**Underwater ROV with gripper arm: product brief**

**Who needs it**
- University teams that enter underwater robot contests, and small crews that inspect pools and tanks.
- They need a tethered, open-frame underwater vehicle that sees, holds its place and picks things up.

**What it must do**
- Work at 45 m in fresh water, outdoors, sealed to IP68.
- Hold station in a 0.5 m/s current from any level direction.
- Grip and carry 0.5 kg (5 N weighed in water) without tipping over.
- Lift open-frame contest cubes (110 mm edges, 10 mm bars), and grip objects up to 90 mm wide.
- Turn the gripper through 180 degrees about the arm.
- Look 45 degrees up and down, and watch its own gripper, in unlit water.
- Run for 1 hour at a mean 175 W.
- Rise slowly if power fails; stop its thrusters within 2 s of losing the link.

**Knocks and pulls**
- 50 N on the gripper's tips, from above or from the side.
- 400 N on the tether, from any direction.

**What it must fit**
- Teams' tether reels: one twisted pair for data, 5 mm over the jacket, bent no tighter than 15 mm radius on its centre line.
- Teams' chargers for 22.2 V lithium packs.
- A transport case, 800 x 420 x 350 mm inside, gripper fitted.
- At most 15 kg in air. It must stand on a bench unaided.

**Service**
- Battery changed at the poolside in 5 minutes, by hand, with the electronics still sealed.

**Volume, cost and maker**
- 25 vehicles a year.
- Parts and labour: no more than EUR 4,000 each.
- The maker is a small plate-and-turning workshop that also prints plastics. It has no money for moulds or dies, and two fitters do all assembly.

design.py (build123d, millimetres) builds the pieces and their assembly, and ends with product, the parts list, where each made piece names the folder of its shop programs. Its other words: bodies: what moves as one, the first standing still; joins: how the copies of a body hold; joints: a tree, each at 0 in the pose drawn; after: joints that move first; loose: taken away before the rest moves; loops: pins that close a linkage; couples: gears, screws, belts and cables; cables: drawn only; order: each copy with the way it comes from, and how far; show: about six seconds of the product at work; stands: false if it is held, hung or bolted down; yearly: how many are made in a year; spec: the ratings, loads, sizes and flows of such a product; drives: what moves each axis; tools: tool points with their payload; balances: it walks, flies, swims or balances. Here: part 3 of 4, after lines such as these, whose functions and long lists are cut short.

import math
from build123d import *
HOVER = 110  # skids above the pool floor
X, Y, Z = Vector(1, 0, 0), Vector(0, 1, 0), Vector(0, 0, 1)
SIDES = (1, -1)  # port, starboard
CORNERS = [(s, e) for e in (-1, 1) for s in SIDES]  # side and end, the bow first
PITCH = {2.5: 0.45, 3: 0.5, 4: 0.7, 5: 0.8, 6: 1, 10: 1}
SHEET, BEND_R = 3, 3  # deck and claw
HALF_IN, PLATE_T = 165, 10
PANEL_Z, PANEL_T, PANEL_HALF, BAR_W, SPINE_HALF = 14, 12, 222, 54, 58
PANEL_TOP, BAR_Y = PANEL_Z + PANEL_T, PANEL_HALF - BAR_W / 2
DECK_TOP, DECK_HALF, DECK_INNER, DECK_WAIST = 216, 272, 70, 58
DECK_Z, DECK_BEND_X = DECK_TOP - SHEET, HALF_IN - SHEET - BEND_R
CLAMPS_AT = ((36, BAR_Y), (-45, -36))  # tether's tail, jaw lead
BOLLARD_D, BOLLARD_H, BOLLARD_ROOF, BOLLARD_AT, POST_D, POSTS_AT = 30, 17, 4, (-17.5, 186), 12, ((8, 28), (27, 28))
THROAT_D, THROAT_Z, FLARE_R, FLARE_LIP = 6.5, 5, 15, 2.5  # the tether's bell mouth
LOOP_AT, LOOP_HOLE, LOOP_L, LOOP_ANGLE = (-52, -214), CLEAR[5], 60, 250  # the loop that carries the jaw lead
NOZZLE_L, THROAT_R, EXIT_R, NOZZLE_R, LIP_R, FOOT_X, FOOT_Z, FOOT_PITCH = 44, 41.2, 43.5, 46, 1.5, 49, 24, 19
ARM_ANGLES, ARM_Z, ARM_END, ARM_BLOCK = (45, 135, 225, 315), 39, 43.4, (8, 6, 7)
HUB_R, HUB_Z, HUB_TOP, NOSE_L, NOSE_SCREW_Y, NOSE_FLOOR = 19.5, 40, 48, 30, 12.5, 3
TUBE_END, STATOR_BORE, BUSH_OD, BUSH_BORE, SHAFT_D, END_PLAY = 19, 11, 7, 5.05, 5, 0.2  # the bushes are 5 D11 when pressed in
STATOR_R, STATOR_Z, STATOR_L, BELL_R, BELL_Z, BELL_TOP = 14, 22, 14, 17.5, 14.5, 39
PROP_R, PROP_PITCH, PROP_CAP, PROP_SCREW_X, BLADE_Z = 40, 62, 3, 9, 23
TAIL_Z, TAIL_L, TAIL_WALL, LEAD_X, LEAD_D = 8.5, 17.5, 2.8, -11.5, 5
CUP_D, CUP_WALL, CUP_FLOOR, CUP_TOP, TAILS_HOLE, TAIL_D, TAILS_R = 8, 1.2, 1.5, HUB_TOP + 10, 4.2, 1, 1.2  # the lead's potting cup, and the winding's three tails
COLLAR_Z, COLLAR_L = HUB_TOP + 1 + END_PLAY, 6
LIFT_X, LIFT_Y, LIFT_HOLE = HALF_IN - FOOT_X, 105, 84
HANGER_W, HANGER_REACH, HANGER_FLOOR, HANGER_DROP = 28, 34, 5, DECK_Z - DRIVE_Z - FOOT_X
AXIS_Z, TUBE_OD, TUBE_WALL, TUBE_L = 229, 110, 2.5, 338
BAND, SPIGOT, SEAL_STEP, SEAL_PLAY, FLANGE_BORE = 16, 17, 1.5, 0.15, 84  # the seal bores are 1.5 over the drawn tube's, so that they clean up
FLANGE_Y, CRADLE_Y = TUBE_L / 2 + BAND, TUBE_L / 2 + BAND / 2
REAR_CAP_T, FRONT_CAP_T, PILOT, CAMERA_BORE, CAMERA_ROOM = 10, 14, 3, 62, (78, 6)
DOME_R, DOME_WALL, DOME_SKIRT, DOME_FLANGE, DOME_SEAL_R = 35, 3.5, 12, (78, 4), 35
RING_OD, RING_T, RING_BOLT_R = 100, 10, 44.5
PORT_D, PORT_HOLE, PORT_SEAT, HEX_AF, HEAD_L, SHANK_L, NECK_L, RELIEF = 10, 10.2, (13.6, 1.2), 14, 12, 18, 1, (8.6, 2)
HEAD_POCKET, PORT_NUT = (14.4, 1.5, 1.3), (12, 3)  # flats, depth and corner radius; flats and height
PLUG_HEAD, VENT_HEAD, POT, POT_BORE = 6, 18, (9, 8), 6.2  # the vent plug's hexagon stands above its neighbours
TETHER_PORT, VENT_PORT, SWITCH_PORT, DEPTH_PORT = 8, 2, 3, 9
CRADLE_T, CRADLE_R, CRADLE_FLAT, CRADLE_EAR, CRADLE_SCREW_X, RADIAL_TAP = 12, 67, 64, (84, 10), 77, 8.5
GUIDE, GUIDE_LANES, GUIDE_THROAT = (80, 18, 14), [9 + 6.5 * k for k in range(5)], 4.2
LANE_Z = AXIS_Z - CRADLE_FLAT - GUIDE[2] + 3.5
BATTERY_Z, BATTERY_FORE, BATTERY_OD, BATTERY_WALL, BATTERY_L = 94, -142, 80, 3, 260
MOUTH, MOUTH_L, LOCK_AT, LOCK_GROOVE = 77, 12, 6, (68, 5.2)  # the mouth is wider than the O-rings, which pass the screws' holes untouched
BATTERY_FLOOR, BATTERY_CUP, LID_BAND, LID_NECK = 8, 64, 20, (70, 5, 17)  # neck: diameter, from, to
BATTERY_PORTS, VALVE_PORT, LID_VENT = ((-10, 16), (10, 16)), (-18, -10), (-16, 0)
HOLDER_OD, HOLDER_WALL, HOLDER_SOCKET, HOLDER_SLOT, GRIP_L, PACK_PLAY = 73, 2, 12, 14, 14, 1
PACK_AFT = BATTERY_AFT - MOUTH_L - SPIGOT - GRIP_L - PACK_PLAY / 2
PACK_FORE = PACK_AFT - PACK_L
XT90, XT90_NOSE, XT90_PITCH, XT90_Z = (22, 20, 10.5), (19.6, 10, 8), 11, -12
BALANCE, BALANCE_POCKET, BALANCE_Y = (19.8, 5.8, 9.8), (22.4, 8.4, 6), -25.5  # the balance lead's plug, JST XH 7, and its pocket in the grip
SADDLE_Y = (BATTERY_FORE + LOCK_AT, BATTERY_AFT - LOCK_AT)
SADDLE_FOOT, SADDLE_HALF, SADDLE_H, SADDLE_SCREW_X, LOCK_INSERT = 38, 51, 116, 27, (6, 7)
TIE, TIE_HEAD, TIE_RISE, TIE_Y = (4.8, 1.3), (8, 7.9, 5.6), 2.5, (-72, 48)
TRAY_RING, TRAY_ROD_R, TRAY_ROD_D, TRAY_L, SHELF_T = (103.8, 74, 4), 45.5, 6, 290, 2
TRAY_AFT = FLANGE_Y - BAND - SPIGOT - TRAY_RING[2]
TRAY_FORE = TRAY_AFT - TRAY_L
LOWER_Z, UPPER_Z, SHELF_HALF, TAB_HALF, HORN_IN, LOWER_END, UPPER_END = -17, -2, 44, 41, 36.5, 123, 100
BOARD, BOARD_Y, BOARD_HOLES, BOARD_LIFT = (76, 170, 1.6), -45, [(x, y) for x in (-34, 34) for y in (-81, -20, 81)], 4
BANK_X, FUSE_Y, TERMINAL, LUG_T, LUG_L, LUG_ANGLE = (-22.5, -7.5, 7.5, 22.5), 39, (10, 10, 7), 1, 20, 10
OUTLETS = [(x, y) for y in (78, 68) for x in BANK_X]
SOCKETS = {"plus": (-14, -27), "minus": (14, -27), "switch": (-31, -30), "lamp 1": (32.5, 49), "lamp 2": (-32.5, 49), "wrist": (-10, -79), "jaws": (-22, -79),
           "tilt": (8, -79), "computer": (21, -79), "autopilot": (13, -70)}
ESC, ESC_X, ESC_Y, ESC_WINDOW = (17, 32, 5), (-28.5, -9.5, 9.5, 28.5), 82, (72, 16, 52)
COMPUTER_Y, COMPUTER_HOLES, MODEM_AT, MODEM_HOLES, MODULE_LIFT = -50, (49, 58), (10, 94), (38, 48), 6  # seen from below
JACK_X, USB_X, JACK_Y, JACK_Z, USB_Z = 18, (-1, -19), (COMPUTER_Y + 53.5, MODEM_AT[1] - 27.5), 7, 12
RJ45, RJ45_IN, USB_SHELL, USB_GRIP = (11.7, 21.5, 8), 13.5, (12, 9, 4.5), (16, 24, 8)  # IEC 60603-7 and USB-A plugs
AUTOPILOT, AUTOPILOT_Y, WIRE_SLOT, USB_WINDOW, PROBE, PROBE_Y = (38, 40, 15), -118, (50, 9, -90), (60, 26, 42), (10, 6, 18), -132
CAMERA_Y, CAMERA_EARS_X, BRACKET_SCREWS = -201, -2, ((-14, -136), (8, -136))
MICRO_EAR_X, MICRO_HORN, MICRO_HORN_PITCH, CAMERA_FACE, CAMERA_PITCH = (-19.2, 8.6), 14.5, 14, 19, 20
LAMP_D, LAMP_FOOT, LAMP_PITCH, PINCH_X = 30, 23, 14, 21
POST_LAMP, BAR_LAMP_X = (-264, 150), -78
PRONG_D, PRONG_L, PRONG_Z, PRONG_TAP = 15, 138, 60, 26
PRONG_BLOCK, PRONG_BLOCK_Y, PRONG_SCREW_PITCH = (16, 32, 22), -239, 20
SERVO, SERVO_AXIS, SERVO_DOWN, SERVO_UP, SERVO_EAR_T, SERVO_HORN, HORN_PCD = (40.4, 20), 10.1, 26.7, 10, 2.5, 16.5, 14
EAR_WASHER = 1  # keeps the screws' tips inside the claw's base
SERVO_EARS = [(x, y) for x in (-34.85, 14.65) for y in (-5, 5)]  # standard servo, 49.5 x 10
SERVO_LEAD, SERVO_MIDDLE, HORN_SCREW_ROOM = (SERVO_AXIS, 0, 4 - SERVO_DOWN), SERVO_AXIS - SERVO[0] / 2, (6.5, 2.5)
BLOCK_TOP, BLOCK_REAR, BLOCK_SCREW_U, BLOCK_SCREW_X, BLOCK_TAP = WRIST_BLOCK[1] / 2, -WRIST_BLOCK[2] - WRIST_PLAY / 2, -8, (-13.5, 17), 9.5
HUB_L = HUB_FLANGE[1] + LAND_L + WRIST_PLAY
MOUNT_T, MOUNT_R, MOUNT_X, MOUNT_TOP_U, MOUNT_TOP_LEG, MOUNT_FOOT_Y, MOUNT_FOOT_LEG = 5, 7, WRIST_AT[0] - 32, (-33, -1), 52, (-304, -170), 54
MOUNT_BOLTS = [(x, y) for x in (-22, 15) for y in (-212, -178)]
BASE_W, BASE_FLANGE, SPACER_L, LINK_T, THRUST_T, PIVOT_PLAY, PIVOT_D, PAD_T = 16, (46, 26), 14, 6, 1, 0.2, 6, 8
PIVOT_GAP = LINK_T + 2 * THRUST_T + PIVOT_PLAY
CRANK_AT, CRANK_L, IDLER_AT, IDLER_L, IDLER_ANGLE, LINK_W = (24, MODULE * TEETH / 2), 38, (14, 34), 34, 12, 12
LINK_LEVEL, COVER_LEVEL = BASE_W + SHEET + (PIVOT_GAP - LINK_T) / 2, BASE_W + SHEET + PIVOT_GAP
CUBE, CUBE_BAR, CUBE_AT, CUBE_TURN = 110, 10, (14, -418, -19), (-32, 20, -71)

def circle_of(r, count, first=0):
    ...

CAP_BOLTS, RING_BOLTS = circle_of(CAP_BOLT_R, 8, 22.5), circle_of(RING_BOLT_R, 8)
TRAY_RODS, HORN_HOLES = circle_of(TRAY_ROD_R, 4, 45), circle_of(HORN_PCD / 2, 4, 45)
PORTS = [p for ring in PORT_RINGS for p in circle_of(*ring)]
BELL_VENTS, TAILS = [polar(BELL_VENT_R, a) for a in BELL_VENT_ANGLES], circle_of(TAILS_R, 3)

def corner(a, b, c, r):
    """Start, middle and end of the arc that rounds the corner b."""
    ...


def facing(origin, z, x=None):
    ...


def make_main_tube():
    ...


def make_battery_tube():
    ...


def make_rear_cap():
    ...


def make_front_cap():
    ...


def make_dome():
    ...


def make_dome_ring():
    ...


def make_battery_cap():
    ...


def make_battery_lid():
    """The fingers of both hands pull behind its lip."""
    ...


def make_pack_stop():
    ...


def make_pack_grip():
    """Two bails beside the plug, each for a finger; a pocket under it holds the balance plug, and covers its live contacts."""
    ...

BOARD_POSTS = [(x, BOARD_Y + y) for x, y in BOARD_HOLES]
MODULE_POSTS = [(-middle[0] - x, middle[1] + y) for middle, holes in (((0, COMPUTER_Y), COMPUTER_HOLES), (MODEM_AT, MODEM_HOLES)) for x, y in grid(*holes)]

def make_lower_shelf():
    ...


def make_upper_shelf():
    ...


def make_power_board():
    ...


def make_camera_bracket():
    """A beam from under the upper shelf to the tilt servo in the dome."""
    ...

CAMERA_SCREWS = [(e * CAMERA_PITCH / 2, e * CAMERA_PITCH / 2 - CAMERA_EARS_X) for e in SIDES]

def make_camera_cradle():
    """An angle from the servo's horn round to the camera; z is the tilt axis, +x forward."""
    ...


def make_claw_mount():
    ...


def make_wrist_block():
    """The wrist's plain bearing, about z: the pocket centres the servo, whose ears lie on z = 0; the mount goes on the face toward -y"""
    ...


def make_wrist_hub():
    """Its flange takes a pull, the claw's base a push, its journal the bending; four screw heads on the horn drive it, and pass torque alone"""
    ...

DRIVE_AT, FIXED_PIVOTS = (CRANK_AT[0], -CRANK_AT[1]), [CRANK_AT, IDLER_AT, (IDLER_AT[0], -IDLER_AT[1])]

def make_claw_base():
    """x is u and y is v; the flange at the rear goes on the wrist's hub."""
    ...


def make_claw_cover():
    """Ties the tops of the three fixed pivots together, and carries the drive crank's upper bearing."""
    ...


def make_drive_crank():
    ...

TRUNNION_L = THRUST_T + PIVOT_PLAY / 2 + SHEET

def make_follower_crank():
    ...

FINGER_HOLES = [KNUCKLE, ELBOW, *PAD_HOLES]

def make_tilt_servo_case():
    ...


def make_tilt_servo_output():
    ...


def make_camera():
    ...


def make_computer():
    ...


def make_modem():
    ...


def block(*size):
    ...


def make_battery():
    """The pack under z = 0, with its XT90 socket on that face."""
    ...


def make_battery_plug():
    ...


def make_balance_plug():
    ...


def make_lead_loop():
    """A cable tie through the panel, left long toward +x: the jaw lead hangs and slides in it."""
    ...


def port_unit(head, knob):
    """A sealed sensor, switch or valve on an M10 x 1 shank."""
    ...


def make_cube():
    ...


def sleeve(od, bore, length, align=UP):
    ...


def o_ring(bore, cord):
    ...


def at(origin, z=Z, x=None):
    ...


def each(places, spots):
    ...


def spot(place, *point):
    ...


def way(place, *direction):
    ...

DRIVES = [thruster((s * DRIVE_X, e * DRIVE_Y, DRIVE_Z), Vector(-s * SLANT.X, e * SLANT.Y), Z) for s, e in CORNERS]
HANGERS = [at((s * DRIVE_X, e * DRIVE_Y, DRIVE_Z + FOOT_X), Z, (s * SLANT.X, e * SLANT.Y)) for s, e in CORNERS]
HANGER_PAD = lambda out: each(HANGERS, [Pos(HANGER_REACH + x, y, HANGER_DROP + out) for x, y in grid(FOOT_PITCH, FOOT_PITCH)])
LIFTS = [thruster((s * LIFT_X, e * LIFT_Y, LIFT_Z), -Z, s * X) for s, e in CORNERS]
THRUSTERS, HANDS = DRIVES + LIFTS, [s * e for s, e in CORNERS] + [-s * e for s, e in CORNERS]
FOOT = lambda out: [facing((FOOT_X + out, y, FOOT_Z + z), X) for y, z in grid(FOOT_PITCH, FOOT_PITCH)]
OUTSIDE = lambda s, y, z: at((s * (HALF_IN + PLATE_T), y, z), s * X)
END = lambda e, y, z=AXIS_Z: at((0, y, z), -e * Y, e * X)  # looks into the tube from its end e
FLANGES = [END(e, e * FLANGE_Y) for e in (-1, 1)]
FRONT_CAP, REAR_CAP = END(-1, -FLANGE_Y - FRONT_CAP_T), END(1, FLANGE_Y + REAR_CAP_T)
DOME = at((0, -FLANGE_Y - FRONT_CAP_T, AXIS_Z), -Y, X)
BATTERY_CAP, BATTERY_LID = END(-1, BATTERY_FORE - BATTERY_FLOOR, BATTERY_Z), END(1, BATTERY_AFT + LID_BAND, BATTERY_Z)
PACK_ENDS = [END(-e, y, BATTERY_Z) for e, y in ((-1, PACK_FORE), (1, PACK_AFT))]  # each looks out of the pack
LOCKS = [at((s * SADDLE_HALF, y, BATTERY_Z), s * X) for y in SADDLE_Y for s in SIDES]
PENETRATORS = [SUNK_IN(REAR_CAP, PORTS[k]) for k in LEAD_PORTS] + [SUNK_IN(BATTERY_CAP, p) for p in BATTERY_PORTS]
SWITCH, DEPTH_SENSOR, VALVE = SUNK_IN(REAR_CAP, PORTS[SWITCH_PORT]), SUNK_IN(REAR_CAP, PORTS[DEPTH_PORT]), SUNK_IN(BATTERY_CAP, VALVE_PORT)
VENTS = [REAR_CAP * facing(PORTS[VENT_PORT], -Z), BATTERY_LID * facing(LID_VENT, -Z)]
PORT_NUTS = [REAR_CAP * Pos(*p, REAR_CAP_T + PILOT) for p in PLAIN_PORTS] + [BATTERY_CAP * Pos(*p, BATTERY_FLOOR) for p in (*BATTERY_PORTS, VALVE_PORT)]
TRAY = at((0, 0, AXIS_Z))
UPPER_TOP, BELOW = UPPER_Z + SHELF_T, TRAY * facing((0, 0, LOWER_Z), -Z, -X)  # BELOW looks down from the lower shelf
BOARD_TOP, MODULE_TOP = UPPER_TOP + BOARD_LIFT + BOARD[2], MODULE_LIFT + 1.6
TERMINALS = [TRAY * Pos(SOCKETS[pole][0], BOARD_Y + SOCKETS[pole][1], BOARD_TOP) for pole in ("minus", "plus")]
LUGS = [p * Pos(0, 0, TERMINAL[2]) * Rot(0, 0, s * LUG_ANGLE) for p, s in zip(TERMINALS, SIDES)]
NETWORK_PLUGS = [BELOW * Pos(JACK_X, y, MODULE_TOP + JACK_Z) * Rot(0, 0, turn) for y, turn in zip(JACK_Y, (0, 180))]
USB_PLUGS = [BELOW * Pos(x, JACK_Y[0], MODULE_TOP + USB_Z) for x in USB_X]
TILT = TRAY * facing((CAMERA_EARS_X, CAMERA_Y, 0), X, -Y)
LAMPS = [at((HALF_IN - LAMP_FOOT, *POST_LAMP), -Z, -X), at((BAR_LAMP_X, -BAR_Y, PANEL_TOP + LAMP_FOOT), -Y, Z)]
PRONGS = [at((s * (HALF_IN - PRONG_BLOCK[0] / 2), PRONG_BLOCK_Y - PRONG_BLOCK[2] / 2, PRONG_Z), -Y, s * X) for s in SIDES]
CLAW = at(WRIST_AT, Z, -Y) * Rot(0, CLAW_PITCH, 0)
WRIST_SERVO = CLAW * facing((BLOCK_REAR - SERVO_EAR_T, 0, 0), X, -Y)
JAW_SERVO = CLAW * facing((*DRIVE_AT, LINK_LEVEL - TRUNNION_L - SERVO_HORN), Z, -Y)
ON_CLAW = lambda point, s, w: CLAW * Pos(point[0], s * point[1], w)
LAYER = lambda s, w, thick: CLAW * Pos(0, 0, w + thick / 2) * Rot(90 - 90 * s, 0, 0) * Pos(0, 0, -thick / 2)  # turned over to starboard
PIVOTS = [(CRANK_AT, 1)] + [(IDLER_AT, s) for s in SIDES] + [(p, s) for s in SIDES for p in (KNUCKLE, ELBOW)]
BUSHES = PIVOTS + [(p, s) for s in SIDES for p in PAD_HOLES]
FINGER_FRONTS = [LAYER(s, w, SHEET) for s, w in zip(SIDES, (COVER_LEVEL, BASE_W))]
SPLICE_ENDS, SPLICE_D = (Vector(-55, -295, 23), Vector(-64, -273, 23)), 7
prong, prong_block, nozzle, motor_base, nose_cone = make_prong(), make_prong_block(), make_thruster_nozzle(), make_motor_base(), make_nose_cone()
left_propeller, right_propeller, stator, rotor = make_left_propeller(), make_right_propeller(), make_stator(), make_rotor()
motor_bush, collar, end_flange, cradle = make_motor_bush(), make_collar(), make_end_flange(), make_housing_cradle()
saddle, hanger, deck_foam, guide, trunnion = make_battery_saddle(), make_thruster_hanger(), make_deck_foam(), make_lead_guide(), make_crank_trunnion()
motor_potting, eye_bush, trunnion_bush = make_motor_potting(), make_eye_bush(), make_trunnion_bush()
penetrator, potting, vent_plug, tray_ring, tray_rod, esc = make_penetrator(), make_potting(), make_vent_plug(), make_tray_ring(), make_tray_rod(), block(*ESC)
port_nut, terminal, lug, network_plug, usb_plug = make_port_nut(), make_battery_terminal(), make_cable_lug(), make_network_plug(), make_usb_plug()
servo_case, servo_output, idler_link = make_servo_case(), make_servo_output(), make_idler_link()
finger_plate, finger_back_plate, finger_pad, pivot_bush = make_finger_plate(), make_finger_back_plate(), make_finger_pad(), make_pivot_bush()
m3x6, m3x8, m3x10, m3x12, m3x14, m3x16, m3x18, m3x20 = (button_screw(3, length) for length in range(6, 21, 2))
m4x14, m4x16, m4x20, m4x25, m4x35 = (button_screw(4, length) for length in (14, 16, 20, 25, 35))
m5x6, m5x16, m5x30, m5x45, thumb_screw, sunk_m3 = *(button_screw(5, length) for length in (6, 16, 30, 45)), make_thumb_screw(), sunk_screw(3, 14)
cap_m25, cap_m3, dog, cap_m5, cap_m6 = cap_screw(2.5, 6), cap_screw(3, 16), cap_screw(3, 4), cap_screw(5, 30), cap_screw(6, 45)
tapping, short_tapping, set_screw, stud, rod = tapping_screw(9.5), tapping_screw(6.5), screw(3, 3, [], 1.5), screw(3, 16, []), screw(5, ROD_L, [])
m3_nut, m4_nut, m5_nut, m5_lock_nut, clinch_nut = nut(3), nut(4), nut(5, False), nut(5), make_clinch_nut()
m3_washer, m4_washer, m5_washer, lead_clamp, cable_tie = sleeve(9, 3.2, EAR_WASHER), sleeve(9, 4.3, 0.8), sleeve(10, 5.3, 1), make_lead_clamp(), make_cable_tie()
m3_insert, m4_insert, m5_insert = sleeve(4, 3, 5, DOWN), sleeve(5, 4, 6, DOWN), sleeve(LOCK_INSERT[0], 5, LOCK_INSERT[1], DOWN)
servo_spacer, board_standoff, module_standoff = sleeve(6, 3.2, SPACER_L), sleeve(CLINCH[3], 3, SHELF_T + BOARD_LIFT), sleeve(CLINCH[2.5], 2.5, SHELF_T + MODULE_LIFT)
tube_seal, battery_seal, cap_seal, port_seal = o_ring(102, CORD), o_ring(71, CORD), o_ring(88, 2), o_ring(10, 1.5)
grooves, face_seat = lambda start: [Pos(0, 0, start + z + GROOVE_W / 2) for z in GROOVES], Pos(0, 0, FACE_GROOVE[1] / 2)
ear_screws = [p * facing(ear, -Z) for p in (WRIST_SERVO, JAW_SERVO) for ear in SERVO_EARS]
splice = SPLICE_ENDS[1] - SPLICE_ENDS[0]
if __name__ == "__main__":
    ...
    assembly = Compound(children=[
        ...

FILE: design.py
        *[p * facing((PINCH_X, 6, 0), Y) * m3x12 for p in LAMPS],  # Pinch screw
        *[p * facing((-LAMP_FOOT - t, 0, e * LAMP_PITCH / 2), -X) * m3x16 for p, t in zip(LAMPS, (PLATE_T, PANEL_T)) for e in SIDES],  # Lamp screw
        *[p * prong_block for p in PRONGS],  # Prong block
        PRONGS[0] * prong,  # Red prong-1
        PRONGS[1] * prong,  # Blue prong-1
        *[p * facing((0, 0, -PRONG_BLOCK[2]), -Z) * cap_m6 for p in PRONGS],  # Prong screw
        *[OUTSIDE(s, PRONG_BLOCK_Y, PRONG_Z + e * PRONG_SCREW_PITCH / 2) * m4x35 for s in SIDES for e in SIDES],  # Block screw
        *[at((s * (HALF_IN - PRONG_BLOCK[0]), PRONG_BLOCK_Y, PRONG_Z + e * PRONG_SCREW_PITCH / 2), -s * X) * m4_nut for s in SIDES for e in SIDES],  # Block nut
        *[p * nozzle for p in THRUSTERS],  # Thruster nozzle
        *[p * motor_base for p in THRUSTERS],  # Motor base
        *[p * Pos(0, 0, HUB_TOP) * nose_cone for p in THRUSTERS],  # Nose cone
        *[p * stator for p in THRUSTERS],  # Thruster stator
        *[p * Pos(LEAD_X, 0) * motor_potting for p in THRUSTERS],  # Motor potting
        *[p * rotor for p in THRUSTERS],  # Thruster rotor
        *[p * right_propeller for p, hand in zip(THRUSTERS, HANDS) if hand > 0],  # Right propeller
        *[p * left_propeller for p, hand in zip(THRUSTERS, HANDS) if hand < 0],  # Left propeller
        *[p * motor_bush for p in each(THRUSTERS, [facing((0, 0, TUBE_END), -Z), Pos(0, 0, HUB_TOP)])],  # Motor bush
        *[p * Pos(0, 0, COLLAR_Z) * collar for p in THRUSTERS],  # Shaft collar
        *[p * facing((5, 0, COLLAR_Z + COLLAR_L / 2), X) * set_screw for p in THRUSTERS],  # Collar screw
        *[p * m3x6 for p in each(THRUSTERS, [facing((s * PROP_SCREW_X, 0, BELL_Z - PROP_CAP), -Z) for s in SIDES])],  # Hub screw
        *[p * tapping for p in each(THRUSTERS, [Pos(0, e * NOSE_SCREW_Y, HUB_TOP + NOSE_FLOOR) for e in SIDES])],  # Nose screw
        *[p * tapping for p in each(THRUSTERS, [Rot(0, 0, a) * facing((NOZZLE_R, 0, ARM_Z), X) for a in ARM_ANGLES])],  # Nozzle screw
        *[p * m3_insert for p in each(THRUSTERS, FOOT(0))],  # Nozzle insert
        *[p * hanger for p in HANGERS],  # Thruster hanger
        *[p * m3x10 for p in each(DRIVES, FOOT(HANGER_FLOOR))],  # Drive thruster screw
        *[p * m3_insert for p in HANGER_PAD(0)],  # Hanger insert
        *[p * m3x8 for p in HANGER_PAD(SHEET)],  # Hanger screw
        *[p * m3x16 for p in each(LIFTS, FOOT(PLATE_T))],  # Lift thruster screw
        END(1, 0) * make_main_tube(),  # Main tube-1
        *[p * end_flange for p in FLANGES],  # End flange
        *[p * tube_seal for p in each(FLANGES, grooves(BAND))],  # Tube seal
        *[p * face_seat * cap_seal for p in FLANGES],  # Cap seal
        FRONT_CAP * make_front_cap(),  # Front cap-1
        REAR_CAP * make_rear_cap(),  # Rear cap-1
        *[p * cap_m3 for p in each(FLANGES, [facing((x, y, -REAR_CAP_T), -Z) for x, y in CAP_BOLTS])],  # Cap screw
        FRONT_CAP * face_seat * o_ring(2 * DOME_SEAL_R - 2, 2),  # Dome seal-1
        DOME * make_dome(),  # Dome-1
        DOME * make_dome_ring(),  # Dome ring-1
        *[DOME * Pos(x, y, RING_T) * cap_m3 for x, y in RING_BOLTS],  # Dome screw
        *[p * penetrator for p in PENETRATORS],  # Penetrator
        *[p * potting for p in PENETRATORS],  # Potting seal
        *[p * vent_plug for p in VENTS],  # Vent plug
        VALVE * port_unit(PLUG_HEAD, (12, 3)),  # Relief valve-1
        SWITCH * port_unit(PLUG_HEAD, (13, 20)),  # Main switch-1
        DEPTH_SENSOR * port_unit(PLUG_HEAD, (10, 4)),  # Depth sensor-1
        *[p * Pos(0, 0, -PORT_SEAT[1] / 2) * port_seal for p in (*PENETRATORS, SWITCH, DEPTH_SENSOR, VALVE, *VENTS)],  # Port seal
        *[p * port_nut for p in PORT_NUTS],  # Port nut
        *[END(1, e * CRADLE_Y + CRADLE_T / 2) * cradle for e in (-1, 1)],  # Housing cradle
        *[at((0, e * CRADLE_Y, AXIS_Z - CRADLE_FLAT)) * guide for e in (-1, 1)],  # Lead guide
        *[at((0, e * CRADLE_Y, AXIS_Z - CRADLE_FLAT - GUIDE[2]), -Z) * cap_m5 for e in (-1, 1)],  # Guide screw
        *[at((s * CRADLE_SCREW_X, e * CRADLE_Y, DECK_TOP + CRADLE_EAR[1])) * m4x16 for s, e in CORNERS],  # Cradle screw
        *[at((s * CRADLE_SCREW_X, e * CRADLE_Y, DECK_Z), -Z) * clinch_nut for s, e in CORNERS],  # Cradle nut
        END(1, BATTERY_FORE + BATTERY_L / 2, BATTERY_Z) * make_battery_tube(),  # Battery tube-1
        BATTERY_CAP * make_battery_cap(),  # Battery cap-1
        BATTERY_LID * make_battery_lid(),  # Battery lid-1
        *[end * p * battery_seal for end, band in ((BATTERY_CAP, BATTERY_FLOOR), (BATTERY_LID, LID_BAND)) for p in grooves(band + MOUTH_L)],  # Battery seal
        PACK_ENDS[1] * make_battery(),  # Battery-1
        PACK_ENDS[1] * Pos(0, XT90_Z, XT90[1] / 2) * make_battery_plug(),  # Battery plug-1
        PACK_ENDS[0] * make_pack_stop(),  # Pack stop-1
        PACK_ENDS[1] * make_pack_grip(),  # Pack grip-1
        PACK_ENDS[1] * Pos(0, BALANCE_Y, HOLDER_WALL) * make_balance_plug(),  # Balance plug-1
        *[Pos(0, y, HOVER + BATTERY_Z + TIE_RISE) * cable_tie for y in TIE_Y],  # Cable tie
        *[END(1, y + CRADLE_T / 2, PANEL_TOP) * saddle for y in SADDLE_Y],  # Battery saddle
        *[at((s * SADDLE_SCREW_X, y, PANEL_Z), -Z) * m5x30 for y in SADDLE_Y for s in SIDES],  # Saddle screw
        *[p * m5_insert for p in LOCKS],  # Saddle insert
        *[p * m5x16 for p in LOCKS[:2]],  # Battery screw
        *[p * thumb_screw for p in LOCKS[2:]],  # Lid screw
        *[END(1, y) * tray_ring for y in (TRAY_AFT + TRAY_RING[2], TRAY_FORE)],  # Tray ring
        *[END(1, TRAY_AFT) * Pos(p) * tray_rod for p in TRAY_RODS],  # Tray rod
        *[END(-1, TRAY_AFT) * Pos(x, y, TRAY_RING[2] / 2 - 8) * Rot(180, 0, 0) * stud for x, y in TRAY_RODS],  # Tray stud
        *[END(1, TRAY_FORE - TRAY_RING[2]) * Pos(p) * m3x10 for p in TRAY_RODS],  # Tray screw
        TRAY * Pos(0, 0, LOWER_Z) * make_lower_shelf(),  # Lower shelf-1
        TRAY * Pos(0, 0, UPPER_Z) * make_upper_shelf(),  # Upper shelf-1
        TRAY * Pos(0, BOARD_Y, UPPER_TOP + BOARD_LIFT) * make_power_board(),  # Power board-1
        *[TRAY * Pos(x, y, UPPER_Z) * board_standoff for x, y in BOARD_POSTS],  # Board standoff
        *[TRAY * Pos(x, y, BOARD_TOP) * m3x6 for x, y in BOARD_POSTS],  # Board screw
        *[p * terminal for p in TERMINALS],  # Battery terminal
        *[p * lug for p in LUGS],  # Cable lug
        *[p * Pos(0, 0, LUG_T) * m5x6 for p in LUGS],  # Lug screw
        *[TRAY * Pos(x, ESC_Y, z) * esc for z in (UPPER_TOP, UPPER_Z - ESC[2]) for x in ESC_X],  # Speed controller
        BELOW * Pos(0, COMPUTER_Y, MODULE_LIFT) * make_computer(),  # Computer-1
        BELOW * Pos(*MODEM_AT, MODULE_LIFT) * make_modem(),  # Tether modem-1
        *[BELOW * Pos(-x, y, -SHELF_T) * module_standoff for x, y in MODULE_POSTS],  # Module standoff
        *[BELOW * Pos(-x, y, MODULE_TOP) * cap_m25 for x, y in MODULE_POSTS],  # Module screw
        *[p * network_plug for p in NETWORK_PLUGS],  # Network plug
        *[p * usb_plug for p in USB_PLUGS],  # USB plug
        BELOW * Pos(0, AUTOPILOT_Y) * block(*AUTOPILOT),  # Autopilot-1
        BELOW * Pos(0, PROBE_Y, AUTOPILOT[2]) * block(*PROBE),  # Leak probe-1

        TRAY * Pos(-22, -10, LOWER_Z + SHELF_T) * block(40, 60, 9),  # Desiccant bag-1
        TRAY * make_camera_bracket(),  # Camera bracket-1
        *[TRAY * Pos(x, y, UPPER_TOP) * m3x12 for x, y in BRACKET_SCREWS],  # Bracket screw
        *[TRAY * facing((x, y, UPPER_Z - 4), -Z) * m3_nut for x, y in BRACKET_SCREWS],  # Bracket nut
        TILT * make_tilt_servo_case(),  # Tilt servo case-1
        TILT * make_tilt_servo_output(),  # Tilt servo output-1
        *[TILT * Pos(x, 0, 2.5) * tapping for x in MICRO_EAR_X],  # Tilt servo screw
        TILT * make_camera_cradle(),  # Camera cradle-1
        TILT * facing((CAMERA_FACE, 0, -CAMERA_EARS_X), X) * make_camera(),  # Camera-1
        *[TILT * Pos(0, e * MICRO_HORN_PITCH / 2, MICRO_HORN + 3) * short_tapping for e in SIDES],  # Tilt horn screw
        *[TILT * facing((CAMERA_FACE + 1.6, y, z), X) * short_tapping for y, z in CAMERA_SCREWS],  # Camera screw
        at((MOUNT_X, 0, 0), X, Y) * make_claw_mount(),  # Claw mount-1
        *[at((x, y, PANEL_TOP + MOUNT_T)) * m4x25 for x, y in MOUNT_BOLTS],  # Mount screw
        *[at((x, y, PANEL_Z), -Z) * m4_washer for x, y in MOUNT_BOLTS],  # Mount washer
        *[at((x, y, PANEL_Z - 0.8), -Z) * m4_nut for x, y in MOUNT_BOLTS],  # Mount nut
        WRIST_SERVO * Pos(0, 0, SERVO_EAR_T) * make_wrist_block(),  # Wrist block-1
        *[CLAW * Pos(BLOCK_SCREW_U, x, BLOCK_TOP + MOUNT_T) * m4_washer for x in BLOCK_SCREW_X],  # Wrist block washer
        *[CLAW * Pos(BLOCK_SCREW_U, x, BLOCK_TOP + MOUNT_T + 0.8) * m4x14 for x in BLOCK_SCREW_X],  # Wrist block screw
        CLAW * facing((-HUB_L, 0, 0), X, Y) * make_wrist_hub(),  # Wrist hub-1
        *[p * servo_case for p in (WRIST_SERVO, JAW_SERVO)],  # Servo case
        *[p * servo_output for p in (WRIST_SERVO, JAW_SERVO)],  # Servo output
        *[p * m3_washer for p in ear_screws],  # Servo washer
        *[p * Pos(0, 0, EAR_WASHER) * m3x10 for p in ear_screws[:4]],  # Wrist servo screw
        CLAW * Pos(0, 0, BASE_W) * make_claw_base(),  # Claw base-1
        *[WRIST_SERVO * Pos(*p, SERVO_HORN) * dog for p in HORN_HOLES],  # Wrist horn screw
        *[CLAW * facing((SHEET, v, w), X) * m3x10 for v, w in HORN_HOLES],  # Wrist hub screw
        *[JAW_SERVO * Pos(x, y, SERVO_EAR_T) * servo_spacer for x, y in SERVO_EARS],  # Servo spacer
        *[p * Pos(0, 0, EAR_WASHER) * m3x20 for p in ear_screws[4:]],  # Claw servo screw
        ON_CLAW(CRANK_AT, -1, LINK_LEVEL) * make_drive_crank(),  # Drive crank-1
        *[CLAW * facing((*DRIVE_AT, w), up, X) * trunnion for w, up in ((LINK_LEVEL, -Z), (LINK_LEVEL + LINK_T, Z))],  # Crank trunnion
        *[CLAW * facing((*DRIVE_AT, w), up, X) * trunnion_bush for w, up in ((BASE_W + SHEET, Z), (COVER_LEVEL, -Z))],  # Trunnion bush
        *[ON_CLAW(CRANK_AT, -1, LINK_LEVEL + LINK_T + TRUNNION_L) * Pos(p) * m3x18 for p in HORN_HOLES],  # Crank horn screw
        ON_CLAW(CRANK_AT, 1, LINK_LEVEL) * make_follower_crank(),  # Follower crank-1
        *[ON_CLAW(IDLER_AT, s, LINK_LEVEL) * Rot(0, 0, s * IDLER_ANGLE) * idler_link for s in SIDES],  # Idler link
        CLAW * Pos(0, 0, COVER_LEVEL) * make_claw_cover(),  # Claw cover-1
        *[p * finger_plate for p in FINGER_FRONTS],  # Finger plate
        *[LAYER(s, w, SHEET) * finger_back_plate for s, w in zip(SIDES, (BASE_W, COVER_LEVEL))],  # Finger back plate
        *[LAYER(s, BASE_W + SHEET, PIVOT_GAP) * finger_pad for s in SIDES],  # Finger pad
        *[ON_CLAW(p, s, BASE_W + SHEET) * pivot_bush for p, s in BUSHES],  # Pivot bush
        *[ON_CLAW(p, s, w) * Rot(turn, 0, 0) * eye_bush for w, turn in ((LINK_LEVEL, 180), (LINK_LEVEL + LINK_T, 0)) for p, s in PIVOTS],  # Eye bush
        *[CLAW * Pos(*p, COVER_LEVEL + SHEET) * m3x14 for p in FIXED_PIVOTS],  # Crank pivot screw
        *[p * sunk_m3 for p in each(FINGER_FRONTS, [Pos(u, v, SHEET) for u, v in FINGER_HOLES])],  # Pivot screw
        at(SPLICE_ENDS[0], splice) * sleeve(SPLICE_D, LEAD_D, splice.length),  # Lead splice-1
        at((*LOOP_AT, PANEL_Z + PANEL_T / 2), Z, polar(1, LOOP_ANGLE)) * make_lead_loop(),  # Lead loop-1
        Pos(0, 0, HOVER) * Location(CUBE_AT, CUBE_TURN) * make_cube(),  # Cube-1
    ])


# ---- Product

def names(piece, *numbers):
    return [f"{piece}-{n}" for n in numbers]


def span(piece, last, first=1):
    return names(piece, *range(first, last + 1))


def share(piece, k, count, after=0):
    """The copies that belong to unit k, when each unit has count of them."""
    return span(piece, after + (k + 1) * count, after + k * count + 1)


def put(copies, direction, travel):
    return {"put": [copies] if isinstance(copies, str) else copies, "from": list(direction), "travel": travel}


def thread(male, d, start, end):
    return {"male": male, "d": d, "pitch": PITCH[d], "from": list(start), "to": list(end)}


def made(piece, material, finish, **more):
    return {piece: {"folder": piece.lower().replace(" ", "_"), "material": material, "finish": finish, **more}}


def bought(name, material, finish, grams, **more):
    return {"bought": name, "material": material, "finish": finish, "grams": grams, **more}


def stainless(size, *pieces):
    return {piece: {"bought": size, "material": "stainless steel 316", "finish": "stainless steel"} for piece in pieces}


def seal(size):
    return {"bought": f"ORING {size}", "material": "rubber NBR", "finish": "black rubber"}


def lead(points, d=LEAD_D, finish="black rubber", first="frame", last="frame"):
    p = [Vector(q) for q in points]
    stations = [(p[0], p[1] - p[0])]
    for a, b, c in zip(p, p[1:], p[2:]):
        if (b - a).get_angle(c - b) > 1:
            start, _, end = corner(a, b, c, 3.3 * d)
            stations += [(start, b - a), (end, c - b)]
    stations.append((p[-1], p[-1] - p[-2]))
    stations = [s for k, s in enumerate(stations) if k == 0 or (s[0] - stations[k - 1][0]).length > 0.5]
    bodies = [first] + ["frame"] * (len(stations) - 2) + [last]
    return {"d": d, "finish": finish, "through": [[body, [round(v, 2) for v in q], [round(v, 4) for v in t.normalized()]] for body, (q, t) in zip(bodies, stations)]}


def hull(x, y, z):
    return x, y, z + HOVER


def inside(x, y, z):
    return x, y, z + AXIS_Z + HOVER


def below(x, y, z):
    """A place under the lower shelf, as the tray counts it."""
    return -x, y, LOWER_Z - z


# The rear cap's ports, to port and to starboard; and the y at which each pair of leads turns behind it
PORT_OF = {"bow drive": (17, 16), "stern drive": (11, 6), "bow lift": (12, 15), "stern lift": (10, 7), "servo": (1, 4), "lamp": (0, 5), "battery": (13, 14)}
TURN_Y = {"bow drive": 255, "stern drive": 263, "bow lift": 223, "stern lift": 223, "servo": 231, "lamp": 239, "battery": 263, "tether": 247}
LANE_OF = {"bow drive": 0, "bow lift": 1, "stern lift": 2, "servo": 3, "lamp": 4}
CONTROLLERS = [(x, z + ESC[2] / 2) for z in (UPPER_TOP, UPPER_Z - ESC[2]) for x in ESC_X]
CONTROLLER_OF = [6, 5, 3, 0, 2, 1, 7, 4]
FLOOR_Z, OVER_BOARD, BEND = PANEL_TOP + LEAD_D / 2, BOARD_TOP + 17, 3.4 * LEAD_D
AUTOPILOT_AFT, AUTOPILOT_FORE, AUTOPILOT_Z = AUTOPILOT_Y + AUTOPILOT[1] / 2, AUTOPILOT_Y - AUTOPILOT[1] / 2, LOWER_Z - AUTOPILOT[2]
WRIST_LEAD, JAW_LEAD = spot(WRIST_SERVO, *SERVO_LEAD), spot(JAW_SERVO, *SERVO_LEAD)


def through_cap(kind, s):
    """Round behind the rear cap, and in through a port."""
    x, z = PORTS[PORT_OF[kind][s < 0]]
    return [inside(x, TURN_Y[kind], z), inside(x, TRAY_AFT + (16 if z < -10 else -4), z)]


def in_lane(kind, s, y, z=LANE_Z):
    return hull(s * GUIDE_LANES[LANE_OF[kind]], y, z)


def through_guide(kind, s):
    return [in_lane(kind, s, TURN_Y[kind]), *through_cap(kind, s)]


def from_board(socket, z):
    x, y = SOCKETS[socket]
    return [(x, BOARD_Y + y, BOARD_TOP), (x, BOARD_Y + y, z)]


def onto_board(socket, *lane):
    """Forward by the points of a lane, each x and y, and down into a socket."""
    return [inside(*p) for p in (*[(x, y, OVER_BOARD) for x, y in lane], *from_board(socket, OVER_BOARD)[::-1])]


def thruster_lead(k):
    place, (s, e), (x, z) = THRUSTERS[k], CORNERS[k % 4], CONTROLLERS[CONTROLLER_OF[k]]
    kind = f"{'bow' if e < 0 else 'stern'} {'drive' if k < 4 else 'lift'}"
    nose = lambda out: spot(place, LEAD_X, 0, HUB_TOP + NOSE_L + out)
    if k > 3:
        route = [nose(18), in_lane(kind, s, e * LIFT_Y, nose(18)[2] - HOVER), in_lane(kind, s, e * LIFT_Y + 55), *through_guide(kind, s)]
    elif e < 0:
        route = [nose(38), in_lane(kind, s, nose(38)[1]), *through_guide(kind, s)]
    else:
        route = [nose(22), (nose(22)[0], TURN_Y[kind], nose(22)[2]), *through_cap(kind, s)]
    return lead([spot(place, LEAD_X, 0, HUB_TOP), *route, inside(x, UPPER_END + 18, z), inside(x, ESC_Y + ESC[1] / 2, z)])


def winding_tails(place):
    """Enamelled wire from the coils through the cup's floor, soldered to the lead's cores inside the potting."""
    return [lead([spot(place, LEAD_X + x, y, z) for z in (STATOR_Z + STATOR_L + 2.5, HUB_TOP)], TAIL_D, "copper") for x, y in TAILS]


def flying_lead(points, d=2, finish="grey plastic", **bodies):
    return lead([inside(*p) for p in points], d, finish, **bodies)


def cores(points, d, colours=("black", "red"), across=X):
    """Single wires side by side."""
    return [flying_lead([Vector(p) + across * (1.1 * d * (k - (len(colours) - 1) / 2)) for p in points], d, f"{colour} plastic") for k, colour in enumerate(colours)]


def controller_leads(k):
    """Supply from the board's outlet; signal from the autopilot, between the shelves."""
    (x, z), (ox, oy), front, row = CONTROLLERS[k], OUTLETS[(k + 4) % 8], ESC_Y - ESC[1] / 2, k // 4
    rise, top, beside, level = ESC_WINDOW[2] + 5 - 7 * row, BOARD_TOP + 21.5 - 5 * row, ox + math.copysign(4 + 2.6 * row, x), UPPER_Z - ESC[2] / 2
    supply = [(ox, front, z), (ox, rise, z), (ox, rise, top), (ox, BOARD_Y + oy, top), (ox, BOARD_Y + oy, BOARD_TOP)]
    signal = [(beside, front, z), (beside, rise, z), (beside, rise - 12, level), (beside, -40, level), (beside / 2, WIRE_SLOT[2] + 12, level), (beside / 2, WIRE_SLOT[2], level),
              (beside / 2, WIRE_SLOT[2], LOWER_Z - 6 - 3 * row), (beside / 2, AUTOPILOT_AFT, LOWER_Z - 6 - 3 * row)]
    return [*cores(supply, 2.2), flying_lead(signal, 1.2, "white plastic")]


def battery_lead(s):
    """From the plug forward over the pack, out through the cap, aft along the tube, into the main housing, and over the fuses to its lug.
    Plus and minus part only at ports and terminals; elsewhere they are sleeved side by side, so that their fields cancel at the compass."""
    (x, z), pin, over, turn, lug = BATTERY_PORTS[s > 0], s * XT90_PITCH / 2, BATTERY_Z + 30.5, PACK_AFT + 1.5 * XT90[1] + BEND, LUGS[s < 0]
    top, saddle, beside = BATTERY_Z + polar((BATTERY_OD + LEAD_D) / 2, 86.5)[1], PANEL_TOP + SADDLE_H + LEAD_D / 2, s * (LEAD_D / 2 + 0.1)
    barrel, over_fuses = lambda y: spot(lug, 0, y, LEAD_D / 2 + LUG_T), BOARD_TOP + 25.5
    return lead([hull(pin, turn - BEND, BATTERY_Z + XT90_Z), hull(pin, turn, BATTERY_Z + XT90_Z), hull(beside, turn, over - 1.5), hull(beside, PACK_AFT + 13, over - 1.5), hull(beside, PACK_AFT + 2, over),
                 hull(beside, PACK_FORE - 8, over), hull(x, PACK_FORE - 50, BATTERY_Z + z), hull(x, BATTERY_FORE - 36, BATTERY_Z + z), hull(x, BATTERY_FORE - 36, saddle), hull(beside, BATTERY_FORE - 12, saddle),
                 hull(beside, SADDLE_Y[0] + 14, saddle), hull(beside, TIE_Y[0] - 20, top), hull(beside, TIE_Y[1] + 20, top), hull(beside, SADDLE_Y[1] - 14, saddle), hull(beside, SADDLE_Y[1] + 14, saddle),
                 hull(beside, CRADLE_Y - 20, saddle - 3), hull(beside, TURN_Y["battery"], saddle - 3), hull(beside, TURN_Y["battery"], AXIS_Z - 40), *through_cap("battery", s),
                 inside(beside, UPPER_END + 5, over_fuses), inside(beside, BOARD_Y + FUSE_Y - 16, over_fuses), barrel(LUG_L + 8), barrel(LUG_L / 2 + 2)], finish="dark red plastic" if s < 0 else "black plastic")


def tether():
    """From the modem down to the tail's clamp, twice round the bollard, and out through the bell mouth; it runs on to the pilot at the surface"""
    (x, z), turn, clamp, rise, throat = PORTS[TETHER_PORT], TURN_Y["tether"], CLAMPS_AT[0][0], 2 * (LEAD_D + 0.3), PANEL_TOP + THROAT_Z
    wraps = [hull(BOLLARD_AT[0] + u, BOLLARD_AT[1] + v, FLOOR_Z + rise * (7.5 - k) / 8) for k, (u, v) in enumerate(2 * circle_of((BOLLARD_D + LEAD_D) / math.sqrt(2), 4, 45))]
    return lead([inside(x, MODEM_AT[1] + 27.5, z + 2), inside(x, TRAY_AFT - 12, z + 2), inside(x, TRAY_AFT + 8, z), inside(x, turn, z), hull(62, turn, 150), hull(62, turn, 66), hull(clamp, turn, FLOOR_Z),
                 hull(clamp, BAR_Y - 45, FLOOR_Z), hull(0, BAR_Y - 45, FLOOR_Z + rise + 1), *wraps, hull(0, BAR_Y, FLOOR_Z), hull(0, BAR_Y + 20, throat), hull(0, 300, throat), hull(-50, 560, FLOOR_Z),
                 hull(-110, 622, FLOOR_Z), hull(-188, 630, FLOOR_Z), hull(-268, 586, FLOOR_Z), hull(-342, 557, FLOOR_Z)], finish="yellow rubber")


def lamp_to_board(s, socket):
    """From the outer lane round the stern drive's lead, and in through the outer port."""
    lane, *port = through_guide("lamp", s)
    return [lane, hull(s * 47, TURN_Y["lamp"], AXIS_Z - 24), *port, *onto_board(socket, (SOCKETS[socket][0], UPPER_END))]


def from_port(port):
    (x, z), y = PORTS[port], FLANGE_Y + REAR_CAP_T - HEAD_POCKET[1] - SHANK_L
    return [(x, y, z), (x, TRAY_AFT - 6, z)]


JAW_CLAMP, BETWEEN, HEADER = CLAMPS_AT[1], LOWER_Z + 7, LOWER_Z - MODULE_TOP - 8.5
USB_BACK, USB_LEVEL, JACK_LEVEL = JACK_Y[0] + USB_GRIP[1], LOWER_Z - MODULE_TOP - USB_Z, LOWER_Z - MODULE_TOP - JACK_Z

# Electrics
# 22.2 V: battery, 10 Ah, 120 A, with its own protection -> XT90 plug -> two 6 mm2 single-core cables (FL11Y: polyurethane, 5 across, 110 C) -> lugs on the power board's M5 terminals -> shunt -> high-side switch,
#   worked by the main switch in the rear cap; open, it cuts every drive. The path bears all motors' peak, 100 A; the autopilot reads the shunt, counts the charge used, and allows 60 A for good.
#   Four 30 A blade fuses, each for one level and one lift thruster -> eight outlets (XT30) -> speed controllers, 30 A each -> bullet plugs -> three-core leads -> thruster stators, 12 A peak each.
#   Two 2 A fuses -> lamp sockets, 0.7 A each; the third pin carries the autopilot's dimming pulse.
#   One 5 A fuse -> both converters, so a blown thruster fuse leaves video and link alive.
# 7.4 V, 5 A: converter on the power board -> wrist and jaw servos, 2.3 A each at stall; their potentiometers and drivers are inside them.
# 5 V, 3 A: converter on the power board -> computer (and from it camera and modem), autopilot, tilt servo.
# Plugs that fit each other have the same pins and volts: lamps JST XH 4, claw servos XH 3, computer XH 2, autopilot XH 8, tilt servo PH 3, main switch PH 2.
# Autopilot -> eight signal wires to the speed controllers, and three servo pulses and the lamps' by way of the board; it reads depth sensor (I2C), leak probe, battery volts and amps.
#   The shunt's reading also takes what is left of the battery current's field out of the compass.
# Every lead in the water has a polyurethane jacket, which is roughened and primed, and to which the potting bonds; under each potting the strands are filled with solder, so no water wicks in.
# Tether, one twisted pair -> modem -> flat Ethernet lead -> computer -> USB -> autopilot, which stops the thrusters 1 s after the link is lost.
CABLES = [
    *[thruster_lead(k) for k in range(8)],
    *[battery_lead(s) for s in SIDES],
    *[lead([spot(PACK_ENDS[1], 1.1 * k, y, z) for y, z in ((BALANCE_Y + 7.2, 0), (BALANCE_Y + 7.2, 17), (BALANCE_Y, 17), (BALANCE_Y, HOLDER_WALL + BALANCE[2]))], 1, "white plastic")
      for k in range(-3, 4)],  # the pack's balance lead
    lead([spot(LAMPS[0], 0, 0, -18), spot(LAMPS[0], 0, 0, -58), hull(86, POST_LAMP[0] + 6, DECK_Z - 5), in_lane("lamp", 1, -240), *lamp_to_board(1, "lamp 1")]),
    lead([spot(LAMPS[1], 0, 0, -18), spot(LAMPS[1], 0, 0, -80), hull(-50, -85, 125), in_lane("lamp", -1, -45), *lamp_to_board(-1, "lamp 2")]),
    lead([WRIST_LEAD, (WRIST_LEAD[0] - 18, *WRIST_LEAD[1:]), (WRIST_LEAD[0] - 18, WRIST_LEAD[1] + 14, WRIST_LEAD[2] + 36), in_lane("servo", 1, -246), *through_guide("servo", 1),
          *onto_board("wrist", (41, 110), (41, -72), (SOCKETS["wrist"][0], -94))]),
    lead([JAW_LEAD, spot(JAW_SERVO, SERVO_AXIS + 14, 0, SERVO_LEAD[2]), hull(*(SPLICE_ENDS[0] * 1.4 - SPLICE_ENDS[1] * 0.4)), hull(*SPLICE_ENDS[0])], 4, "stainless steel", first="claw"),
    lead([hull(*SPLICE_ENDS[0]), hull(*(SPLICE_ENDS[1] * 1.4 - SPLICE_ENDS[0] * 0.4)), hull(-86, -244, 7), hull(-92, -160, 7), hull(-128, -120, 20), hull(-110, -85, FLOOR_Z),  # slack for the wrist
          hull(JAW_CLAMP[0], JAW_CLAMP[1] - 42, FLOOR_Z), hull(JAW_CLAMP[0], JAW_CLAMP[1] + 42, FLOOR_Z), hull(JAW_CLAMP[0], 14, 122), in_lane("servo", -1, 40, LANE_Z - 10),
          in_lane("servo", -1, 90), *through_guide("servo", -1), *onto_board("jaws", (-41, 110), (-41, -80), (SOCKETS["jaws"][0], -98))]),
    tether(),
    *[cable for k in range(8) for cable in controller_leads(k)],
    *cores([*from_port(SWITCH_PORT), (-15, 110, 33), (-15, -25, 33), (-20, -55, 23), *from_board("switch", 23)[::-1]], 1.5),
    *cores([*from_port(DEPTH_PORT), (5, TRAY_AFT - 20, -45), (0, 100, -46), (0, AUTOPILOT_Y + 8, -46), (0, AUTOPILOT_Y + 8, AUTOPILOT_Z)], 1, ("black", "red", "green", "white")),
    *cores([(0, PROBE_Y + PROBE[1] / 2, -40), (0, AUTOPILOT_Y - 2, -40), (0, AUTOPILOT_Y - 2, AUTOPILOT_Z)], 1.2),
    *cores([*from_board("computer", 18), (26, TRAY_FORE - 10, 18), (26, TRAY_FORE - 10, -21), (26, -112, -21), (24.5, -94, HEADER - 6), (24.5, COMPUTER_Y - 20, HEADER - 6), (24.5, COMPUTER_Y - 20, HEADER)], 1.5),
    flying_lead([(24.5, COMPUTER_Y + 4, HEADER), (24.5, COMPUTER_Y + 4, HEADER - 7), (24.5, COMPUTER_Y + 20, HEADER - 7), (29.8, COMPUTER_Y + 32, -26.5), (29.8, 45, -26.5), (8, 62, -33), (8, 80, -33),
                 below(-8, 80, MODULE_TOP)]),
    *cores([*from_board("autopilot", 24), (13, TRAY_FORE - 12, 24), (5, TRAY_FORE - 12, -22), (5, AUTOPILOT_FORE, -22)], 1, ("white", "yellow", "orange", "blue", "brown", "green", "red", "black")),
    flying_lead([(-JACK_X, y, JACK_LEVEL - sag) for y, sag in ((JACK_Y[0] + 8, 0), (JACK_Y[0] + 18, 0), (JACK_Y[0] + 25, 11), (JACK_Y[1] - 25, 11), (JACK_Y[1] - 18, 0), (JACK_Y[1] - 8, 0))]),
    flying_lead([(-USB_X[1], USB_BACK, USB_LEVEL), (-USB_X[1], USB_BACK + 14, USB_LEVEL), (-USB_X[1], USB_BACK + 14, BETWEEN), (-USB_X[1], TRAY_FORE + 30, BETWEEN), (-USB_X[1], TRAY_FORE - 19, BETWEEN + 3),
                 (15, TRAY_FORE - 19, -28), (15, AUTOPILOT_FORE, -28)], 3),
    flying_lead([(-12.5, CAMERA_Y - CAMERA_FACE - 0.8, 0), (-23, CAMERA_Y - CAMERA_FACE - 0.8, 0), (-23, CAMERA_Y + 22, -8), (-23, TRAY_FORE, BETWEEN), (-23, -80, BETWEEN), (-USB_X[0], -52, BETWEEN),
                 (-USB_X[0], USB_BACK + 14, BETWEEN), (-USB_X[0], USB_BACK + 14, USB_LEVEL), (-USB_X[0], USB_BACK, USB_LEVEL)], 3, first="camera"),
    *cores([*from_board("tilt", 16), (4, TRAY_FORE, 16), (-13, TRAY_FORE - 18, 16), (-13, CAMERA_Y + 30, 0), (-13, CAMERA_Y + 16.7, 0)], 1.2, ("brown", "red", "orange")),
    *[tail for place in THRUSTERS for tail in winding_tails(place)],
]


def propeller_of(k):
    return f"{'Right' if HANDS[k] > 0 else 'Left'} propeller-{HANDS[:k + 1].count(HANDS[k])}"


def thruster_steps(k):
    place, n = THRUSTERS[k], k + 1
    nose, tail, foot = way(place, 0, 0, 1), way(place, 0, 0, -1), way(place, 1, 0, 0)
    return {"group": f"thruster {n}", "steps": [
        {"put": [f"Motor base-{n}"]}, put(f"Thruster stator-{n}", tail, 25), {"put": [f"Motor potting-{n}"], "in_place": "poured"},
        put(f"Motor bush-{2 * n - 1}", tail, 10), put(f"Motor bush-{2 * n}", nose, 10),
        put(f"Thruster rotor-{n}", tail, 45), put(f"Shaft collar-{n}", nose, 10), put(f"Collar screw-{n}", foot, 6), put(propeller_of(k), tail, 30), put(share("Hub screw", k, 2), tail, 10),
        put(f"Nose cone-{n}", nose, 15), put(share("Nose screw", k, 2), nose, 35), put(f"Thruster nozzle-{n}", tail, 40),
        *[put(screw, way(place, *polar(1, a), 0), 14) for screw, a in zip(share("Nozzle screw", k, 4), ARM_ANGLES)], put(share("Nozzle insert", k, 4), foot, 8)]}


def lamp_steps(k):
    place, inserts = LAMPS[k], share("Clamp insert", k, 3)
    return {"group": f"lamp {k + 1}", "steps": [{"put": [f"Lamp clamp-{k + 1}"]}, put(inserts[:2], way(place, -1, 0, 0), 8), put(inserts[2], way(place, 0, -1, 0), 8),
                                                put(f"Lamp-{k + 1}", way(place, 0, 0, 1), 40), put(f"Pinch screw-{k + 1}", way(place, 0, 1, 0), 16)]}


def finger_steps(k):
    """The port finger is built from below upward, the starboard one from above downward."""
    pivots, (front, back) = (4 + 2 * k, 5 + 2 * k), ((ABOVE, UNDER), (UNDER, ABOVE))[k]
    return [put(f"Finger back plate-{k + 1}", back, 6), put(names("Pivot bush", *pivots), front, 10), put(f"Finger pad-{k + 1}", front, 10),
            put(share("Pivot bush", k, 2, 7), front, 10), put(f"Finger plate-{k + 1}", front, 6), put(share("Pivot screw", k, 4), front, 18)]


def finger_body(k):
    return [f"Finger plate-{k + 1}", f"Finger back plate-{k + 1}", f"Finger pad-{k + 1}", *names("Pivot bush", 4 + 2 * k, 5 + 2 * k), *share("Pivot bush", k, 2, 7), *share("Pivot screw", k, 4)]


LINKS = {"starboard crank": ("Drive crank-1", 6), "port crank": ("Follower crank-1", 1, 4), "port idler": ("Idler link-1", 2, 5), "starboard idler": ("Idler link-2", 3, 7)}  # with their pivots


def bushed(body):
    """A link, then the bushes in its eyes: those from below first."""
    link, *pivots = LINKS[body]
    return [link, *names("Eye bush", *pivots, *[n + len(PIVOTS) for n in pivots])]


def link_steps(body):
    link, *bushes = bushed(body)
    return {"group": body, "steps": [{"put": [link]}, put(bushes[:len(bushes) // 2], UNDER, 6), put(bushes[len(bushes) // 2:], ABOVE, 6)]}


def potted(n):
    """Each penetrator is potted on its lead at the bench, when nose cone or bell mouth is threaded on, and before the lead gets its plug."""
    return {"group": f"lead {n}", "steps": [{"put": [f"Penetrator-{n}"]}, {"put": [f"Potting seal-{n}"], "in_place": "poured"}]}


def stretched(copies):
    """O-rings are stretched over the spigot into their grooves"""
    return {"put": copies, "in_place": "opened"}


AHEAD, BEHIND, ABOVE, UNDER = way(CLAW, 1, 0, 0), way(CLAW, -1, 0, 0), way(CLAW, 0, 0, 1), way(CLAW, 0, 0, -1)
FLOAT_FAIRINGS = ["Port fairing-1", "Starboard fairing-1", "Starboard fairing-2", "Port fairing-2"]
SIDE_NAMES = ("port", "starboard")

# Thrusters, lamps and claw go on the frame first, and their leads through its openings; then the penetrators go into the rear cap, and the tray is wired in the open.
# Service: with the front guide's screw out, tube and dome draw off forward, and fuses, plugs and terminals lie open on top of the tray.
# With its two thumb screws out, the battery's lid is pulled off by its lip; the pack is unplugged and drawn aft by its bails, over the bollard.
# The claw's servos are screwed down last, when hub and trunnions have centred them.
ORDER = [
    *[thruster_steps(k) for k in range(8)],
    *[lamp_steps(k) for k in range(2)],
    *[potted(n + 1) for n in range(len(PENETRATORS))],
    *[{"group": f"float {k + 1}", "steps": [{"put": [FLOAT_FAIRINGS[k]]}, put(share("Fairing insert", k, 2), s * X, 8), put(f"Foam block-{k + 1}", -Z, 75)]} for k, (s, e) in enumerate(CORNERS)],
    *[{"group": f"drive {k + 1}", "steps": [
        {"put": [f"Thruster hanger-{k + 1}"]}, put(share("Hanger insert", k, 4), Z, 8), put([f"@thruster {k + 1}"], -Z, 20), put(share("Drive thruster screw", k, 4), Z, 30)]} for k in range(4)],
    *[{"group": f"{SIDE_NAMES[k]} deck", "steps": [
        {"put": [f"Deck plate-{k + 1}"]}, put(names("Cradle nut", k + 1, k + 3), -Z, 6), put([f"@drive {k + 1}"], -Z, 20), put([f"@drive {k + 3}"], -Z, 20),
        put(share("Hanger screw", k, 4) + share("Hanger screw", k + 2, 4), Z, 12)]} for k in range(2)],
    {"group": "wrist servo", "steps": [{"put": ["Servo case-1", "Servo output-1"]}, put(span("Wrist horn screw", 4), AHEAD, 8)]},
    *[link_steps(body) for body in LINKS],
    {"group": "claw base", "steps": [{"put": ["Claw base-1"]}, put("Trunnion bush-1", ABOVE, 6)]},
    {"group": "claw cover", "steps": [{"put": ["Claw cover-1"]}, put("Trunnion bush-2", UNDER, 6)]},
    {"group": "claw", "steps": [
        {"put": ["Wrist block-1"]}, put("Wrist hub-1", BEHIND, 45), put("Claw mount-1", -X, 70), put(span("Wrist block washer", 2), ABOVE, 6), put(span("Wrist block screw", 2), ABOVE, 18),
        put(["@claw base"], AHEAD, 10), put(span("Wrist hub screw", 4), AHEAD, 14), put(["@wrist servo"], BEHIND, 22), put(span("Servo washer", 4), BEHIND, 28), put(span("Wrist servo screw", 4), BEHIND, 40),
        put("Crank trunnion-1", ABOVE, 6), put(["@starboard crank"], ABOVE, 6), put("Crank trunnion-2", ABOVE, 6),
        *[put([f"@{body}"], ABOVE, 10) for body in list(LINKS)[1:]], put(span("Pivot bush", 3), ABOVE, 10), put(["@claw cover"], ABOVE, 6), put(span("Crank pivot screw", 3), ABOVE, 18),
        put(span("Servo spacer", 4), UNDER, 5), put(["Servo case-2", "Servo output-2"], UNDER, 30), put(span("Crank horn screw", 4), ABOVE, 22),
        put(span("Servo washer", 8, 5), UNDER, 28), put(span("Claw servo screw", 4), UNDER, 24), *finger_steps(0), *finger_steps(1)]},
    {"group": "pack", "steps": [{"put": ["Battery-1"]}, put("Pack stop-1", -Y, 16), put("Pack grip-1", Y, 24), put("Balance plug-1", Y, 12)]},
    {"group": "battery cap", "steps": [
        {"put": ["Battery cap-1"]}, stretched(span("Battery seal", 2)), put(names("Port seal", 16, 17, 20), -Y, 5), put(["@lead 16"], -Y, 22), put(["@lead 17"], -Y, 22), put("Relief valve-1", -Y, 22),
        put(span("Port nut", 20, 18), Y, 32)]},
    {"group": "battery lid", "steps": [{"put": ["Battery lid-1"]}, stretched(span("Battery seal", 4, 3)), put("Port seal-22", Y, 4), put("Vent plug-2", Y, 22)]},
    *[{"group": f"saddle {k + 1}", "steps": [{"put": [f"Battery saddle-{k + 1}"]}, *[put(f"Saddle insert-{2 * k + n}", s * X, 10) for n, s in zip((1, 2), SIDES)]]} for k in range(2)],
    {"group": "battery", "steps": [
        {"put": ["Battery tube-1"]}, put(["@saddle 1"], -Y, 16), put(["@saddle 2"], Y, 16), put(["@battery cap"], -Y, 34), *[put(f"Battery screw-{k + 1}", s * X, 20) for k, s in enumerate(SIDES)]]},
    {"group": "camera", "steps": [
        {"put": ["Camera bracket-1"]}, put(["Tilt servo case-1", "Tilt servo output-1"], X, 22), put(span("Tilt servo screw", 2), X, 14), put("Camera cradle-1", X, 30),
        put(span("Tilt horn screw", 2), X, 9), put("Camera-1", -Y, 6), put(span("Camera screw", 2), -Y, 14)]},
    {"group": "upper shelf", "steps": [
        {"put": ["Upper shelf-1"]}, put(span("Board standoff", len(BOARD_HOLES)), -Z, 8), put("Power board-1", Z, 6), put(span("Battery terminal", 2), Z, 6), put(span("Board screw", len(BOARD_HOLES)), Z, 12),
        put(span("Speed controller", 4), Z, 6), put(span("Speed controller", 8, 5), -Z, 6), put(["@camera"], -Z, 30), put(span("Bracket screw", 2), Z, 14), put(span("Bracket nut", 2), -Z, 8)]},
    {"group": "lower shelf", "steps": [
        {"put": ["Lower shelf-1"]}, put(span("Module standoff", 8), Z, 10), put(["Computer-1", "Tether modem-1", "Autopilot-1"], -Z, 8), put(span("Module screw", 8), -Z, 22), put("Desiccant bag-1", Z, 6),
        put("Leak probe-1", -Z, 6), put(span("USB plug", 2), Y, 12), put("Network plug-1", Y, 16), put("Network plug-2", -Y, 16)]},
    {"group": "tray", "steps": [
        {"put": ["End flange-2"]}, stretched(span("Tube seal", 4, 3)), put(span("Tray stud", 4), -Y, 10), put("Tray ring-1", -Y, 14), put(span("Tray rod", 4), -Y, 10),
        put(["@lower shelf"], -Y, 8), put(["@upper shelf"], -Y, 8), put("Tray ring-2", -Y, 105), put(span("Tray screw", 4), -Y, 14),
        put("Housing cradle-2", -Z, 60), put("Lead guide-2", -Z, 8), put("Guide screw-2", -Z, 34)]},
    {"group": "rear cap", "steps": [
        {"put": ["Rear cap-1"]}, put([*span("Port seal", 15), *names("Port seal", 18, 19, 21)], Y, 5), *[put([f"@lead {n}"], Y, 22) for n in range(1, 16)],
        put(["Main switch-1", "Depth sensor-1", "Vent plug-1"], Y, 22), put(span("Port nut", 17), -Y, 10)]},
    {"group": "front end", "steps": [
        {"put": ["End flange-1"]}, stretched(span("Tube seal", 2)), put("Cap seal-1", -Y, 4), put("Front cap-1", -Y, 8), put(span("Cap screw", 8), -Y, 22),
        put("Dome seal-1", -Y, 4), put("Dome-1", -Y, 8), put("Dome ring-1", -Y, 50), put(span("Dome screw", 8), -Y, 20), put("Main tube-1", Y, 22)]},
